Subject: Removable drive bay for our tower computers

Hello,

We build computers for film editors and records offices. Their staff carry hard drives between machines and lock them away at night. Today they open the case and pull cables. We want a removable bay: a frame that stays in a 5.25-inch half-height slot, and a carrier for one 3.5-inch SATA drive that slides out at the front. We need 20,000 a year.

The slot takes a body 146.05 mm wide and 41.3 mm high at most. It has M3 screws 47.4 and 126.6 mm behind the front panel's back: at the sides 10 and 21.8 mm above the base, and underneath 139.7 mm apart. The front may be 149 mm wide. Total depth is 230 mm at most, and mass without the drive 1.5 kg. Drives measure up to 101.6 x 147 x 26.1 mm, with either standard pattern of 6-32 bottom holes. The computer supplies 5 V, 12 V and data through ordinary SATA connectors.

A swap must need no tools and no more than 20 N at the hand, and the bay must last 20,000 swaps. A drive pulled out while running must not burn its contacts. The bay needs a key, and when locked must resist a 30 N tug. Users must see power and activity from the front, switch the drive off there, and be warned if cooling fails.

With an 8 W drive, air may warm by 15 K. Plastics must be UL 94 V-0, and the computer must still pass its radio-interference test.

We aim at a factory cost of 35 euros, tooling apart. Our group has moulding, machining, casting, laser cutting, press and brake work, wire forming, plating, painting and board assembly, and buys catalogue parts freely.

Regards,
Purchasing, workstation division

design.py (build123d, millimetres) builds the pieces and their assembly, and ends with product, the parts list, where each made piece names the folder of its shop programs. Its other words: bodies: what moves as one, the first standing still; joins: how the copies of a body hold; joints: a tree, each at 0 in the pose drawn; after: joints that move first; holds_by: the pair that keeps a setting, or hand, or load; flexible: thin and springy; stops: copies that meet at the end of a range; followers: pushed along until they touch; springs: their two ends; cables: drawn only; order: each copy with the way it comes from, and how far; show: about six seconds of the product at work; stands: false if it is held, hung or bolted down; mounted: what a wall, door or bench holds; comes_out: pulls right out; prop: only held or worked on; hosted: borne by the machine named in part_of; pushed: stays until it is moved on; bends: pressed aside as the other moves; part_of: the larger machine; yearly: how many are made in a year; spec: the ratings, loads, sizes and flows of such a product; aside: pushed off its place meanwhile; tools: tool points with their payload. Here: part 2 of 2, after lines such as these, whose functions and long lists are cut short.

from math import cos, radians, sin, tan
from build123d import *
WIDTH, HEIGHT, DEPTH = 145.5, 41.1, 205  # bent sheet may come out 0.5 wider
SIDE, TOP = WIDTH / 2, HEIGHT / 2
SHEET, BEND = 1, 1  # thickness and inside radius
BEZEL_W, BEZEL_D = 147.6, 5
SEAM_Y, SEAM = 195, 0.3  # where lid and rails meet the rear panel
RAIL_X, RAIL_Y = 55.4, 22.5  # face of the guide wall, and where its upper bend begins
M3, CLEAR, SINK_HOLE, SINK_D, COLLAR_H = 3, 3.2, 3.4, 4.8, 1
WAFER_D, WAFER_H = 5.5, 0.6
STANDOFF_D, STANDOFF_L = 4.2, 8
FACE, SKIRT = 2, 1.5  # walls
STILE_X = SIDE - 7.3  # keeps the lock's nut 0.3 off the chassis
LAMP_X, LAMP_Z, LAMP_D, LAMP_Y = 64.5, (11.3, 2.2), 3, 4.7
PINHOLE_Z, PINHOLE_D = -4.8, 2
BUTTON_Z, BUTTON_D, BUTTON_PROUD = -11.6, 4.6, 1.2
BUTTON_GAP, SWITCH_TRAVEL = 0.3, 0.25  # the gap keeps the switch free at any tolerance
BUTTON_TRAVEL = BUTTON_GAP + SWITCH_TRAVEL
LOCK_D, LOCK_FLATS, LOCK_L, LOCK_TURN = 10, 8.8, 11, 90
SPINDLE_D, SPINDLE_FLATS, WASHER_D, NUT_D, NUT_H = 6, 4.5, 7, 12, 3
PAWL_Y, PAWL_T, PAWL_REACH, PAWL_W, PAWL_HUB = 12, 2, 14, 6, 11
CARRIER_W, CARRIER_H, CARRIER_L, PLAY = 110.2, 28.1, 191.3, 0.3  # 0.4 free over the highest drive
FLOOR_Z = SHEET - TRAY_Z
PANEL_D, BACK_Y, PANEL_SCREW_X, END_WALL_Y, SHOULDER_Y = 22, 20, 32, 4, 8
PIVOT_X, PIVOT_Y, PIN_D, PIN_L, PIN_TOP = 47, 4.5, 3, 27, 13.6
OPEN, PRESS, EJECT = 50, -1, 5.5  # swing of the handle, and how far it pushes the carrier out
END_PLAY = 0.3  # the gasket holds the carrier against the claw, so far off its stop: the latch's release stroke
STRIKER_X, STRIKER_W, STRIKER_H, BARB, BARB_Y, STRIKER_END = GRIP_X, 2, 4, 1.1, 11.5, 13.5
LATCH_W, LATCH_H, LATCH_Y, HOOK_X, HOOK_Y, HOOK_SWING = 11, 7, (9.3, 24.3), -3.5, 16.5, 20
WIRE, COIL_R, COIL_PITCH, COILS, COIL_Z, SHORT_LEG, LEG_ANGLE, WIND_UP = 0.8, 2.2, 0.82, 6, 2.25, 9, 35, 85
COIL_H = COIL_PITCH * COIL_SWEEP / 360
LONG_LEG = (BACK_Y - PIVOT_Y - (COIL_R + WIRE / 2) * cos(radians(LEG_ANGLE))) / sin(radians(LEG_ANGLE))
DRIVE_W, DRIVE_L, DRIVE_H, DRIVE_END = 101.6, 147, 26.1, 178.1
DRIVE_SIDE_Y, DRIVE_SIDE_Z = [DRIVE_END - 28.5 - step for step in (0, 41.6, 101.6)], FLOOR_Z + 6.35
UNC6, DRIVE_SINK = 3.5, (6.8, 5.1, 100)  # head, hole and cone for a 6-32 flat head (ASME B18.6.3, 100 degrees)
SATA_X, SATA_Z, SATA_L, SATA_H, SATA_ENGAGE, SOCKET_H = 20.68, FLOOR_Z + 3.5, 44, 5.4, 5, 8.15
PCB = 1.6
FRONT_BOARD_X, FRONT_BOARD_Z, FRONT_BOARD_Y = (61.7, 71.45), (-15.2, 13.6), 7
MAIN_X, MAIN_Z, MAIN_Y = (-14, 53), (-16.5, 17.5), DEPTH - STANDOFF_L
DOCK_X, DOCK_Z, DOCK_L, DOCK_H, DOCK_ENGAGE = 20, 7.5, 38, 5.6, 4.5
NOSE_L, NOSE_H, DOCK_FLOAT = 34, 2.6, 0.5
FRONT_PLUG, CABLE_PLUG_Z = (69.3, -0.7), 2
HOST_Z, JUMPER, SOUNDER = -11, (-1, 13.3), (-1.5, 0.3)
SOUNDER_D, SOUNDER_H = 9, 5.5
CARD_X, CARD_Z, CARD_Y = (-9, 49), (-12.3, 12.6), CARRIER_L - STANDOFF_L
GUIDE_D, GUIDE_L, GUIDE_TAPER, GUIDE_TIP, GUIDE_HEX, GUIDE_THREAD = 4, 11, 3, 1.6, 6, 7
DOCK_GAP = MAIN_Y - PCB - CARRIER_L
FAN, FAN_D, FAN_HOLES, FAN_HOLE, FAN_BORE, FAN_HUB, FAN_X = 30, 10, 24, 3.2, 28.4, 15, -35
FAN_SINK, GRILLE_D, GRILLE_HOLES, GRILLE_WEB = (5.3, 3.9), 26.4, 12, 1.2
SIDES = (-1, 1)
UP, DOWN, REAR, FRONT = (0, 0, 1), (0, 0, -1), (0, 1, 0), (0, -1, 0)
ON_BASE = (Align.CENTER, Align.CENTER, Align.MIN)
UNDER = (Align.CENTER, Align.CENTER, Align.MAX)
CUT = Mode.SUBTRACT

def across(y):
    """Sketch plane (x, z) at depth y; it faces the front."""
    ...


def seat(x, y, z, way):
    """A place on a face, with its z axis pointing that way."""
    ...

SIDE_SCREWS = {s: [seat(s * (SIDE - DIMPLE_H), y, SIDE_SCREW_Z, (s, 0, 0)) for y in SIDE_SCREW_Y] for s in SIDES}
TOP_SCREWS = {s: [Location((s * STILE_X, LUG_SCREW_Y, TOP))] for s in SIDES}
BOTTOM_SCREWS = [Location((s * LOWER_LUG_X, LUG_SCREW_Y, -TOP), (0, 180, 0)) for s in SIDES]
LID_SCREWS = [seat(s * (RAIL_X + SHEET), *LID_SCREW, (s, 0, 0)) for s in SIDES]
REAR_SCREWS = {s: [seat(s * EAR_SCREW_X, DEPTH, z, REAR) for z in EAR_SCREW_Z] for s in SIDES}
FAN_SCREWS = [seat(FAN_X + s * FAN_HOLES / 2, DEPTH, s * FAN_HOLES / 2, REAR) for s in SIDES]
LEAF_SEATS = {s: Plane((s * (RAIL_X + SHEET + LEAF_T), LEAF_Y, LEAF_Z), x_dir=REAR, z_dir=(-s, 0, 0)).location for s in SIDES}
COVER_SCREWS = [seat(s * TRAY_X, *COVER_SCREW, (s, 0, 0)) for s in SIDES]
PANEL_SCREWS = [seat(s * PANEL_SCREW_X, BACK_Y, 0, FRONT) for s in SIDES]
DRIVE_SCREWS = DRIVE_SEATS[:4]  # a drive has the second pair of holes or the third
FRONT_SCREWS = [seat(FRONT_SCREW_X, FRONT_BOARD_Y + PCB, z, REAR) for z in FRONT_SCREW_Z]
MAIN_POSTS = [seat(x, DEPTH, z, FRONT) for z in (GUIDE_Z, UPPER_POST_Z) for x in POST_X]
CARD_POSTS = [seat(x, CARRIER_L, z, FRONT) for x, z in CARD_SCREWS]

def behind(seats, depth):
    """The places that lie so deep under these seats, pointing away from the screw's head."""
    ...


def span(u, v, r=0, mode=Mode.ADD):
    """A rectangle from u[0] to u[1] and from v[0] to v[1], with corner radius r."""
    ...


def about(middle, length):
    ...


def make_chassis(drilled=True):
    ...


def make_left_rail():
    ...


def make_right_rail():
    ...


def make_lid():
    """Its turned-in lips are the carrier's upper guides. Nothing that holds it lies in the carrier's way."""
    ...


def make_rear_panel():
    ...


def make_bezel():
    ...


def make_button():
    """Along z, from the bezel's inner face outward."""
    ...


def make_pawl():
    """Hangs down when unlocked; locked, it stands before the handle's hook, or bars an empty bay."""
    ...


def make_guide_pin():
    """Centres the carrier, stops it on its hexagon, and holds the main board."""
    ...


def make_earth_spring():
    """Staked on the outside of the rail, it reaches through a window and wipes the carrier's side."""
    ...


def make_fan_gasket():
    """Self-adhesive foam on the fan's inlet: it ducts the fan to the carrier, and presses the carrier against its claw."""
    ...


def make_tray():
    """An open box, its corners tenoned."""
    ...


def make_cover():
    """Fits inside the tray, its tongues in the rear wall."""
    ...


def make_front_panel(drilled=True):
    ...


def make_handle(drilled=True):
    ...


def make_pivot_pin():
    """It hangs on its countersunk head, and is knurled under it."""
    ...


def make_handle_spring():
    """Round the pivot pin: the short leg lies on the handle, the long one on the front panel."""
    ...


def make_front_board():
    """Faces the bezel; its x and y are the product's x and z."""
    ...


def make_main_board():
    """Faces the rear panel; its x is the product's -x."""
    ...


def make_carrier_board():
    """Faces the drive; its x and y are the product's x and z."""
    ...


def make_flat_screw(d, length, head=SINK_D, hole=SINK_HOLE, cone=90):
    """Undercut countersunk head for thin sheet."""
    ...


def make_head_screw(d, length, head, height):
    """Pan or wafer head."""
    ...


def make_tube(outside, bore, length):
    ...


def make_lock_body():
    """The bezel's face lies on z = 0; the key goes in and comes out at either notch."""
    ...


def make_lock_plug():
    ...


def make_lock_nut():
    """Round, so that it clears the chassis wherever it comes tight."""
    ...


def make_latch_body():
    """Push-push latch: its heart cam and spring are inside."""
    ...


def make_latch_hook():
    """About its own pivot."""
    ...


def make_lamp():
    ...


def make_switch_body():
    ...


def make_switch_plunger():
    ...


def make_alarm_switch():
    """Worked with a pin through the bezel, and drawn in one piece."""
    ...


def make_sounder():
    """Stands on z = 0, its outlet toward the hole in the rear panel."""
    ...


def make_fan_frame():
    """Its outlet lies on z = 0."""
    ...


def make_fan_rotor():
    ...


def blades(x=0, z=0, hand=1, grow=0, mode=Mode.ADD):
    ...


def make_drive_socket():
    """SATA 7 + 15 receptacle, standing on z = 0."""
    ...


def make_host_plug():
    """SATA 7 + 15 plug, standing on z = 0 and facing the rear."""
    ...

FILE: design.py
def make_dock_socket():
    height = STANDOFF_L - 0.5
    with BuildPart() as socket:
        Box(DOCK_L, DOCK_H, height, align=ON_BASE)
        with Locations((0, 0, height)):
            Box(NOSE_L + 2 * DOCK_FLOAT, NOSE_H + 2 * DOCK_FLOAT, DOCK_ENGAGE + 0.5, align=UNDER, mode=CUT)
        chamfer(socket.faces().sort_by(Axis.Z)[-1].inner_wires()[0].edges(), 0.7)
    return socket.part

def make_dock_plug():
    """Its contacts have three lengths: earth wipes 4, supply and data 3, and the sense contact 1.5."""
    with BuildPart() as plug:
        Box(NOSE_L, NOSE_H, DOCK_GAP + 0.5 + DOCK_ENGAGE, align=ON_BASE)
        chamfer(plug.edges().group_by(Axis.Z)[-1], 0.6)
        Box(DOCK_L, DOCK_H, DOCK_GAP - 0.5, align=ON_BASE)
    return plug.part


def make_drive():
    with BuildPart() as drive:
        with BuildSketch(Plane.XY.offset(FLOOR_Z)):
            span(about(0, DRIVE_W), (DRIVE_END - DRIVE_L, DRIVE_END), 2)
        extrude(amount=DRIVE_H)
        with BuildSketch(across(DRIVE_END)):
            with Locations((SATA_X, SATA_Z)):
                Rectangle(SATA_L + 0.6, SATA_H + 0.6)
            blades(SATA_X, SATA_Z, mode=CUT)
        extrude(amount=SATA_ENGAGE, mode=CUT)
        with Locations(behind(DRIVE_SCREWS, SHEET) + [seat(s * DRIVE_W / 2, y, DRIVE_SIDE_Z, (-s, 0, 0)) for s in SIDES for y in DRIVE_SIDE_Y]):
            Cylinder(UNC6 / 2, 5, align=ON_BASE, mode=CUT)
    return drive.part


def facing(way, x, y, z):
    """A place in the product, with its z axis to the front or the rear and its y axis up."""
    return Plane((x, y, z + TOP), x_dir=(-way[1], 0, 0), z_dir=way).location


if __name__ == "__main__":
    middle = Location((0, 0, TOP))
    lock = facing(FRONT, -STILE_X, 0, 0)
    fan = facing(FRONT, FAN_X, DEPTH - SHEET, 0)
    switch = facing(FRONT, LAMP_X, FRONT_BOARD_Y, BUTTON_Z)
    post_top = Pos(Z=STANDOFF_L + PCB)
    flat_screw, lug_screw, fan_screw = make_flat_screw(M3, 3), make_flat_screw(2.5, 6), make_flat_screw(3.5, 8, *FAN_SINK)
    drive_screw, wafer_screw = make_flat_screw(UNC6, 4, *DRIVE_SINK), make_head_screw(M3, 3, WAFER_D, WAFER_H)
    pan_screw, board_screw = make_head_screw(M3, 5, 5.6, 2.4), make_head_screw(2.2, 6.5, 4.2, 1.8)
    standoff, guide_pin, earth_spring, lamp = make_tube(STANDOFF_D, M3, STANDOFF_L), make_guide_pin(), make_earth_spring(), make_lamp()
    assembly = Compound(children=[
        middle * make_chassis(),  # Chassis-1
        middle * make_left_rail(),  # Left rail-1
        middle * make_right_rail(),  # Right rail-1
        middle * make_lid(),  # Lid-1
        middle * make_rear_panel(),  # Rear panel-1
        middle * make_bezel(),  # Bezel-1
        *[middle * LEAF_SEATS[s] * earth_spring for s in SIDES],  # Earth spring
        lock * make_lock_body(),  # Lock body-1
        lock * make_lock_plug(),  # Lock plug-1
        facing(REAR, -STILE_X, BEZEL_D, 0) * make_lock_nut(),  # Lock nut-1
        facing(FRONT, -STILE_X, PAWL_Y + PAWL_T, 0) * make_pawl(),  # Pawl-1
        facing(REAR, -STILE_X, PAWL_Y + PAWL_T, 0) * make_tube(WASHER_D, CLEAR, 0.5),  # Spring washer-1
        facing(REAR, -STILE_X, PAWL_Y + PAWL_T + 0.5, 0) * make_head_screw(M3, 6, 5.6, 2.4),  # Pawl screw-1
        facing(FRONT, LAMP_X, FACE, BUTTON_Z) * make_button(),  # Button-1
        facing(FRONT, 0, FRONT_BOARD_Y + PCB, 0) * make_front_board(),  # Front board-1
        facing(FRONT, LAMP_X, LAMP_Y, LAMP_Z[0]) * lamp,  # Ready lamp-1
        facing(FRONT, LAMP_X, LAMP_Y, LAMP_Z[1]) * lamp,  # Activity lamp-1
        switch * make_switch_body(),  # Switch body-1
        switch * make_switch_plunger(),  # Switch plunger-1
        facing(FRONT, LAMP_X, FRONT_BOARD_Y, PINHOLE_Z) * make_alarm_switch(),  # Alarm switch-1
        facing(REAR, 0, MAIN_Y - PCB, 0) * make_main_board(),  # Main board-1
        facing(REAR, DOCK_X, MAIN_Y, HOST_Z) * make_host_plug(),  # Host plug-1
        facing(REAR, SOUNDER[0], MAIN_Y, SOUNDER[1]) * make_sounder(),  # Sounder-1
        facing(FRONT, DOCK_X, MAIN_Y - PCB, DOCK_Z) * make_dock_plug(),  # Docking plug-1
        *[middle * post * post_top * guide_pin for post in MAIN_POSTS[:2]],  # Guide pin
        fan * make_fan_frame(),  # Fan frame-1
        fan * make_fan_rotor(),  # Fan rotor-1
        fan * Pos(Z=FAN_D) * make_fan_gasket(),  # Fan gasket-1
        middle * make_tray(),  # Tray-1
        middle * make_cover(),  # Cover-1
        middle * make_front_panel(),  # Front panel-1
        middle * make_handle(),  # Handle-1
        Location((PIVOT_X, PIVOT_Y, TOP + PIN_TOP - PIN_L)) * make_pivot_pin(),  # Pivot pin-1
        Location((PIVOT_X, PIVOT_Y, TOP + COIL_Z)) * make_handle_spring(),  # Handle spring-1
        middle * make_latch_body(),  # Latch body-1
        Location((STRIKER_X + HOOK_X, HOOK_Y, TOP)) * make_latch_hook(),  # Latch hook-1
        facing(FRONT, 0, CARD_Y, 0) * make_carrier_board(),  # Carrier board-1
        facing(FRONT, SATA_X, CARD_Y - PCB, SATA_Z) * make_drive_socket(),  # Drive socket-1
        facing(REAR, DOCK_X, CARD_Y, DOCK_Z) * make_dock_socket(),  # Docking socket-1
        middle * make_drive(),  # Drive-1
        *[middle * post * standoff for post in MAIN_POSTS + CARD_POSTS],  # Standoff
        *[middle * post * post_top * pan_screw for post in MAIN_POSTS[2:] + CARD_POSTS],  # Pan screw
        *[middle * place * pan_screw for place in PANEL_SCREWS],  # Pan screw

        *[middle * place * flat_screw for place in REAR_SCREWS[-1] + REAR_SCREWS[1] + COVER_SCREWS],  # Flat screw
        *[middle * place * wafer_screw for place in SIDE_SCREWS[-1] + SIDE_SCREWS[1] + LID_SCREWS],  # Wafer screw

        *[middle * place * lug_screw for place in TOP_SCREWS[-1] + TOP_SCREWS[1] + BOTTOM_SCREWS],  # Bezel screw
        *[middle * place * fan_screw for place in FAN_SCREWS],  # Fan screw
        *[middle * place * board_screw for place in FRONT_SCREWS],  # Board screw
        *[middle * place * drive_screw for place in DRIVE_SCREWS],  # Drive screw
    ])


def copies(name, *numbers):
    return [f"{name}-{n}" for n in numbers]


def put(names, way, travel):
    return {"put": names, "from": way, "travel": travel}


def male(d, pitch, start, end):
    return [{"male": True, "d": d, "pitch": pitch, "from": [0, 0, start], "to": [0, 0, end]}]


def female(places, depth, height=0, d=M3, pitch=0.5):
    return [{"male": False, "d": d, "pitch": pitch, "from": list((p * Pos(Z=-depth)).position), "to": list((p * Pos(Z=height)).position)} for p in places]


def steel(folder, **more):
    return {"folder": folder, "material": "galvanised steel DX51D", "finish": "zinc steel", **more}


def screw(name, d, pitch, length, head=0):
    return {"bought": name, "material": "steel", "finish": "zinc steel", "threads": male(d, pitch, -head, -length)}


def plastic(name, grams, colour="black"):
    return {"bought": name, "material": "PBT", "finish": f"{colour} plastic", "grams": grams}


LEFT, RIGHT = (-1, 0, 0), (1, 0, 0)
LOCK = {"bought": f"tubular cam lock M10 x {LOCK_L}, 90 degrees, with pin detents", "material": "zinc", "finish": "chrome"}
FAN_NAME, LATCH_NAME, SWITCH_NAME = "fan 30 x 10 12 V 0.6 W 4.6 CFM 40 Pa", "push-push latch, snap-in, with return spring", "tactile switch 4.2 x 3.2 x 2.5, 3.9 N, with return dome"
CARRIER = ["Tray-1", "Cover-1", "Front panel-1", "Pivot pin-1", "Handle spring-1", "Latch body-1", "Carrier board-1", "Drive socket-1", "Docking socket-1", "Drive-1",
           *copies("Standoff", 5, 6, 7), *copies("Pan screw", 3, 4, 5, 6, 7), *copies("Flat screw", 5, 6), *copies("Drive screw", 1, 2, 3, 4)]

product = {
    "name": "5.25-inch removable drive bay",
    "yearly": 20000,
    "part_of": "computer",
    "pieces": {
        "Chassis": steel("chassis"),
        "Left rail": steel("left_rail", set=True),
        "Right rail": steel("right_rail", set=True, material="galvanised steel S350GD"),  # for the bar that the handle works on
        "Lid": steel("lid"),
        "Rear panel": steel("rear_panel"),
        "Tray": steel("tray"),
        "Cover": steel("cover"),
        "Pawl": {"folder": "pawl", "material": "steel DC01", "finish": "zinc steel"},
        "Earth spring": {"folder": "earth_spring", "material": "stainless spring steel 301", "finish": "stainless steel", "flexible": True},
        "Fan gasket": {"folder": "fan_gasket", "material": "foam", "finish": "black foam"},
        "Bezel": {"folder": "bezel", "material": "PC-ABS V0", "finish": "#222224 plastic"},
        "Front panel": {"folder": "front_panel", "material": "PC-ABS V0", "finish": "#222224 plastic"},
        "Button": {"folder": "button", "material": "PC-ABS V0", "finish": "#77777a plastic"},
        "Handle": {"folder": "handle", "material": "zinc", "finish": "#222224 paint"},
        "Handle spring": {"folder": "handle_spring", "material": "stainless spring steel 301", "finish": "stainless steel", "flexible": True},
        "Pivot pin": {"folder": "pivot_pin", "material": "stainless steel 304", "finish": "stainless steel"},
        "Guide pin": {"folder": "guide_pin", "material": "stainless steel 304", "finish": "stainless steel", "threads": male(M3, 0.5, -1, -GUIDE_THREAD)},
        "Front board": {"folder": "front_board", "material": "FR4", "finish": "green plastic"},
        "Main board": {"folder": "main_board", "material": "FR4", "finish": "green plastic"},
        "Carrier board": {"folder": "carrier_board", "material": "FR4", "finish": "green plastic"},
        "Lock body": {**LOCK, "grams": 3.2, "threads": male(LOCK_D, 0.75, -1, -LOCK_L)},
        "Lock plug": {**LOCK, "grams": 2.4, "threads": female([Pos(Z=-PAWL_Y - PAWL_T)], -0.1, 7)},
        "Lock nut": {"bought": f"slotted ring nut M10 x 0.75, {NUT_D} across", "material": "brass", "finish": "nickel", "threads": female([Pos()], 0, NUT_H, LOCK_D, 0.75)},
        "Latch body": plastic(LATCH_NAME, 1),
        "Latch hook": plastic(LATCH_NAME, 0.2),
        "Switch body": plastic(SWITCH_NAME, 0.1),
        "Switch plunger": plastic(SWITCH_NAME, 0.02),
        "Alarm switch": plastic("tactile switch 4.2 x 3.2 x 2.5, 1.6 N", 0.12),
        "Fan frame": plastic(FAN_NAME, 5),
        "Fan rotor": plastic(FAN_NAME, 3),
        "Ready lamp": {"bought": "LED 3", "finish": "#1f6b2a plastic"},
        "Activity lamp": {"bought": "LED 3", "finish": "#9c4034 plastic"},
        "Host plug": plastic("SATA plug connector 7 + 15, vertical", 3),
        "Sounder": plastic(f"magnetic sounder {SOUNDER_D} x {SOUNDER_H}, 5 V", 1),
        "Drive socket": plastic("SATA receptacle 7 + 15, vertical", 3),
        "Docking plug": plastic("blind-mate connector 22-way, plug, staggered contacts (earth first, sense last), 25000 cycles", 3),
        "Docking socket": plastic("blind-mate connector 22-way, socket, float 0.5, 25000 cycles", 3),
        "Drive": {"bought": "3.5 inch SATA hard drive 8 W", "prop": True, "material": "aluminium", "finish": "aluminium", "grams": 600},
        "Standoff": {"bought": f"STANDOFF M3x{STANDOFF_L}"},
        "Spring washer": {"bought": "DIN137 M3"},
        "Pawl screw": {"bought": "ISO7045 M3x6"},
        "Pan screw": {"bought": "ISO7045 M3x5"},
        "Board screw": {"bought": "TAPPING 2.2x6.5"},
        "Flat screw": screw("undercut countersunk cross screw M3 x 3", M3, 0.5, 3, 0.7),
        "Wafer screw": screw("wafer head cross screw M3 x 3", M3, 0.5, 3),
        "Bezel screw": screw("undercut countersunk thread-forming screw 2.5 x 6", 2.5, -1, 6, 0.7),
        "Fan screw": screw("undercut countersunk thread-forming screw 3.5 x 8", 3.5, -1.3, 8, 0.7),
        "Drive screw": {**screw("undercut countersunk cross screw 6-32 x 4, 100 degrees", UNC6, 0.794, 4, 0.7), "hosted": True},  # its thread is in the drive, which belongs to the computer
    },
    "bodies": {
        "frame": ["Chassis-1"],
        "carrier": CARRIER,
        "handle": ["Handle-1"],
        "hook": ["Latch hook-1"],
        "plug": ["Lock plug-1", "Pawl-1", "Spring washer-1", "Pawl screw-1"],
        "button": ["Button-1"],
        "plunger": ["Switch plunger-1"],
        "rotor": ["Fan rotor-1"],
    },
    "joins": [
        *[[name, "Rear panel-1", "press"] for name in copies("Standoff", 1, 2, 3, 4)],
        *[[name, "Tray-1", "press"] for name in copies("Standoff", 5, 6, 7)],
        ["Left rail-1", "Earth spring-1", "stake"],
        ["Right rail-1", "Earth spring-2", "stake"],
        ["Fan gasket-1", "Fan frame-1", "glue"],
        ["Pivot pin-1", "Front panel-1", "press"],
        ["Latch body-1", "Front panel-1", "snap"],
        *[[name, "Front board-1", "solder"] for name in ("Ready lamp-1", "Activity lamp-1", "Switch body-1", "Alarm switch-1")],
        *[[name, "Main board-1", "solder"] for name in ("Host plug-1", "Docking plug-1", "Sounder-1")],
        *[[name, "Carrier board-1", "solder"] for name in ("Drive socket-1", "Docking socket-1")],
    ],
    "joints": [
        {"name": "carrier", "type": "slide", "on": "frame", "moves": "carrier", "at": [0, 0, TOP], "axis": FRONT, "range": [-END_PLAY, CARRIER_L], "comes_out": True, "after": {"latch": HOOK_SWING, "handle": OPEN}},
        {"name": "handle", "type": "hinge", "on": "carrier", "moves": "handle", "at": [PIVOT_X, PIVOT_Y, TOP], "axis": UP, "range": [PRESS, OPEN], "after": {"latch": HOOK_SWING}, "holds_by": ["Latch hook-1", "Handle-1"]},
        # the latch's heart cam swings its hook at every other press of the handle
        {"name": "latch", "type": "hinge", "on": "carrier", "moves": "hook", "at": [STRIKER_X + HOOK_X, HOOK_Y, TOP], "axis": DOWN, "range": [0, HOOK_SWING], "holds_by": ["Latch body-1", "Latch hook-1"]},
        # turned by its key, which is sold with the lock and not drawn
        {"name": "lock", "type": "hinge", "on": "frame", "moves": "plug", "at": [-STILE_X, 0, TOP], "axis": FRONT, "range": [0, LOCK_TURN], "holds_by": ["Lock body-1", "Lock plug-1"]},
        {"name": "button", "type": "slide", "on": "frame", "moves": "button", "at": [LAMP_X, 0, TOP + BUTTON_Z], "axis": REAR, "range": [0, BUTTON_TRAVEL]},
        {"name": "switch", "type": "slide", "on": "frame", "moves": "plunger", "at": [LAMP_X, 0, TOP + BUTTON_Z], "axis": REAR, "range": [0, SWITCH_TRAVEL]},
        {"name": "fan", "type": "hinge", "on": "frame", "moves": "rotor", "at": [FAN_X, DEPTH, TOP], "axis": FRONT},
    ],
    "stops": [
        {"joint": "carrier", "at": -END_PLAY, "between": ["Tray-1", "Guide pin-1"]},
        {"joint": "handle", "at": OPEN, "between": ["Handle-1", "Front panel-1"]},
        {"joint": "handle", "at": PRESS, "between": ["Handle-1", "Latch body-1"]},
        {"joint": "button", "at": 0, "between": ["Button-1", "Bezel-1"]},
        {"joint": "button", "at": BUTTON_TRAVEL, "between": ["Button-1", "Switch plunger-1"]},
        {"joint": "switch", "at": SWITCH_TRAVEL, "between": ["Switch plunger-1", "Switch body-1"]},
    ],
    "bends": [[name, "Tray-1"] for name in (*copies("Earth spring", 1, 2), "Fan gasket-1")],
    "springs": [{"copy": "Handle spring-1",
                 "from": ["carrier", [PIVOT_X + COIL_R * sin(radians(LEG_ANGLE)) - LONG_LEG * cos(radians(LEG_ANGLE)), BACK_Y - WIRE / 2, TOP + COIL_Z + COIL_H]],
                 "to": ["handle", [PIVOT_X - SHORT_LEG, PIVOT_Y - COIL_R, TOP + COIL_Z]]}],
    "order": [
        {"group": "bezel", "steps": [
            {"put": ["Bezel-1"]},
            put(["Lock body-1", "Lock plug-1"], FRONT, 35),
            put(["Lock nut-1"], REAR, 30),
            put(["Pawl-1"], REAR, 10),
            put(["Spring washer-1"], REAR, 10),
            put(["Pawl screw-1"], REAR, 10),
            put(["Button-1"], REAR, 25),
            {"group": "front board", "steps": [{"put": ["Front board-1"]}, put(["Switch body-1", "Switch plunger-1"], FRONT, 10), put(["Alarm switch-1"], FRONT, 10), put(["Ready lamp-1", "Activity lamp-1"], FRONT, 10)]},
            put(["@front board"], REAR, 25),
            put(copies("Board screw", 1, 2), REAR, 20)]},
        {"group": "rear", "steps": [
            {"put": ["Rear panel-1"]},
            put(copies("Standoff", 1, 2, 3, 4), REAR, 12),
            {"group": "main board", "steps": [{"put": ["Main board-1"]}, put(["Host plug-1"], REAR, 10), put(["Sounder-1"], REAR, 10), put(["Docking plug-1"], FRONT, 10)]},
            put(["@main board"], FRONT, 20),
            put(["Guide pin-1", "Guide pin-2", "Pan screw-1", "Pan screw-2"], FRONT, 15),
            put(["Fan frame-1", "Fan rotor-1"], FRONT, 20),
            put(copies("Fan screw", 1, 2), REAR, 12),
            put(["Fan gasket-1"], FRONT, 20)]},
        {"group": "left rail", "steps": [{"put": ["Left rail-1"]}, put(["Earth spring-1"], LEFT, 20)]},
        {"group": "right rail", "steps": [{"put": ["Right rail-1"]}, put(["Earth spring-2"], RIGHT, 20)]},
        {"group": "drawer", "steps": [
            {"put": ["Tray-1"]},
            put(copies("Standoff", 5, 6, 7), REAR, 12),
            {"group": "carrier board", "steps": [{"put": ["Carrier board-1"]}, put(["Drive socket-1"], FRONT, 10), put(["Docking socket-1"], REAR, 10)]},
            {"put": ["@carrier board"], "path": [[0, -12, 0], [0, 0, 30]]},
            put(copies("Pan screw", 3, 4, 5), FRONT, 10),
            put(["Front panel-1"], FRONT, 10),
            put(copies("Pan screw", 6, 7), FRONT, 25),
            put(["Latch body-1", "Latch hook-1"], FRONT, 30),
            put(["Handle spring-1"], FRONT, 30),  # it goes in with the handle, on a slave pin that the pivot pin pushes out
            {**put(["Handle-1"], FRONT, 30), "aside": {"Latch hook-1": [-BARB, 0, 0]}},
            put(["Pivot pin-1"], UP, 30),
            {"put": ["Drive-1"], "path": [[0, -SATA_ENGAGE - 0.5, 0], [0, 0, 35]]},  # the user fits the drive and its screws
            put(copies("Drive screw", 1, 2, 3, 4), DOWN, 10),
            {"put": ["Cover-1"], "path": [[0, -1.3, 0], [0, 0, 20]]},
            put(["Flat screw-5"], LEFT, 10),
            put(["Flat screw-6"], RIGHT, 10)]},
        {"put": ["@drawer"]},  # the maker builds the frame empty and slides the carrier in last, its handle open
        put(["@right rail"], (0.93, -0.37, 0), 20),  # aslant, along the claw's flank
        {"put": ["Lid-1"], "path": [[-10, 0, 0], [0, 0, 20]]},
        put(["Wafer screw-6"], RIGHT, 20),
        put(["@left rail"], LEFT, 20),
        put(["Wafer screw-5"], LEFT, 20),
        put(["@rear"], REAR, 35),
        put(copies("Flat screw", 1, 2, 3, 4), REAR, 10),
        put(["@bezel"], FRONT, 35),
        put(copies("Bezel screw", 1, 2), UP, 10),
        put(["Chassis-1"], DOWN, 45),
        put(copies("Wafer screw", 1, 2), LEFT, 10),
        put(copies("Wafer screw", 3, 4), RIGHT, 10),
        put(copies("Bezel screw", 3, 4), DOWN, 10),
    ],
    "followers": [
        {"joint": "carrier", "between": ["Handle-1", "Right rail-1"], "pushed": True},
        {"joint": "switch", "between": ["Switch plunger-1", "Button-1"], "toward": -1},
    ],
    "cables": [
        {"d": 2, "finish": "grey plastic", "through": [  # five cores with a plug at each end, front board to main board
            ["frame", [FRONT_PLUG[0], FRONT_BOARD_Y + PCB + 4, TOP + FRONT_PLUG[1]], REAR], *[["frame", [64, y, TOP + CABLE_PLUG_Z], REAR] for y in (45, SEAM_Y - 3)],
            *[["frame", [x, MAIN_Y + 1.5, TOP + CABLE_PLUG_Z], LEFT] for x in (RAIL_X + SHEET, MAIN_X[1])]]},
        *[{"d": 0.8, "finish": f"{colour} plastic", "through": [  # the fan's leads (ground, 12 V, tacho) end in one plug
            ["frame", [x, MAIN_Y + 1.5, TOP + CABLE_PLUG_Z + k], RIGHT] for x in (FAN_X + FAN / 2, MAIN_X[0])]} for k, colour in enumerate(("black", "red", "yellow"), -1)],
    ],
    "stands": False,
    "mounted": ["Chassis-1"],
    "spec": {
        "size": [BEZEL_W, DEPTH + BUTTON_PROUD, HEIGHT],
        "grams": 1300,  # without the drive
        "volts": 12,  # and 5 V from the same plug
        "watts": 9,
        "mates": [["Drive-1", "drive 3.5"], ["Chassis-1", "M3"]],
        "swap": {"pull": FRONT, "grip": "Handle-1", "release": "latch", "tools": False},  # a press on the handle frees the latch, and the handle springs out
        "air": {"in": FRONT, "watts": 8, "rise": 15},
        "work": [{"drive": "handle", "by": "hand", "out": "carrier", "travel": EJECT, "newtons": 60}],
        "loads": [{"joint": "handle", "newtons": 30}],
    },
    "show": [
        {"light": True, "move": {"fan": 720}, "seconds": 0.8, "steady": True},
        {"move": {"button": BUTTON_TRAVEL}, "seconds": 0.3},
        {"light": False, "move": {"button": 0}, "seconds": 0.2},
        {"move": {"handle": PRESS}, "seconds": 0.3},
        {"move": {"latch": HOOK_SWING}, "seconds": 0.1},
        {"move": {"handle": OPEN}, "seconds": 0.8},
        {"move": {"carrier": 130}, "seconds": 1.2},
        {"move": {"carrier": EJECT + 0.1}, "seconds": 1},
        {"move": {"handle": 0}, "seconds": 0.8},
        {"move": {"latch": 0}, "seconds": 0.1},
        {"light": True, "move": {"lock": LOCK_TURN}, "seconds": 0.6},
    ],
}
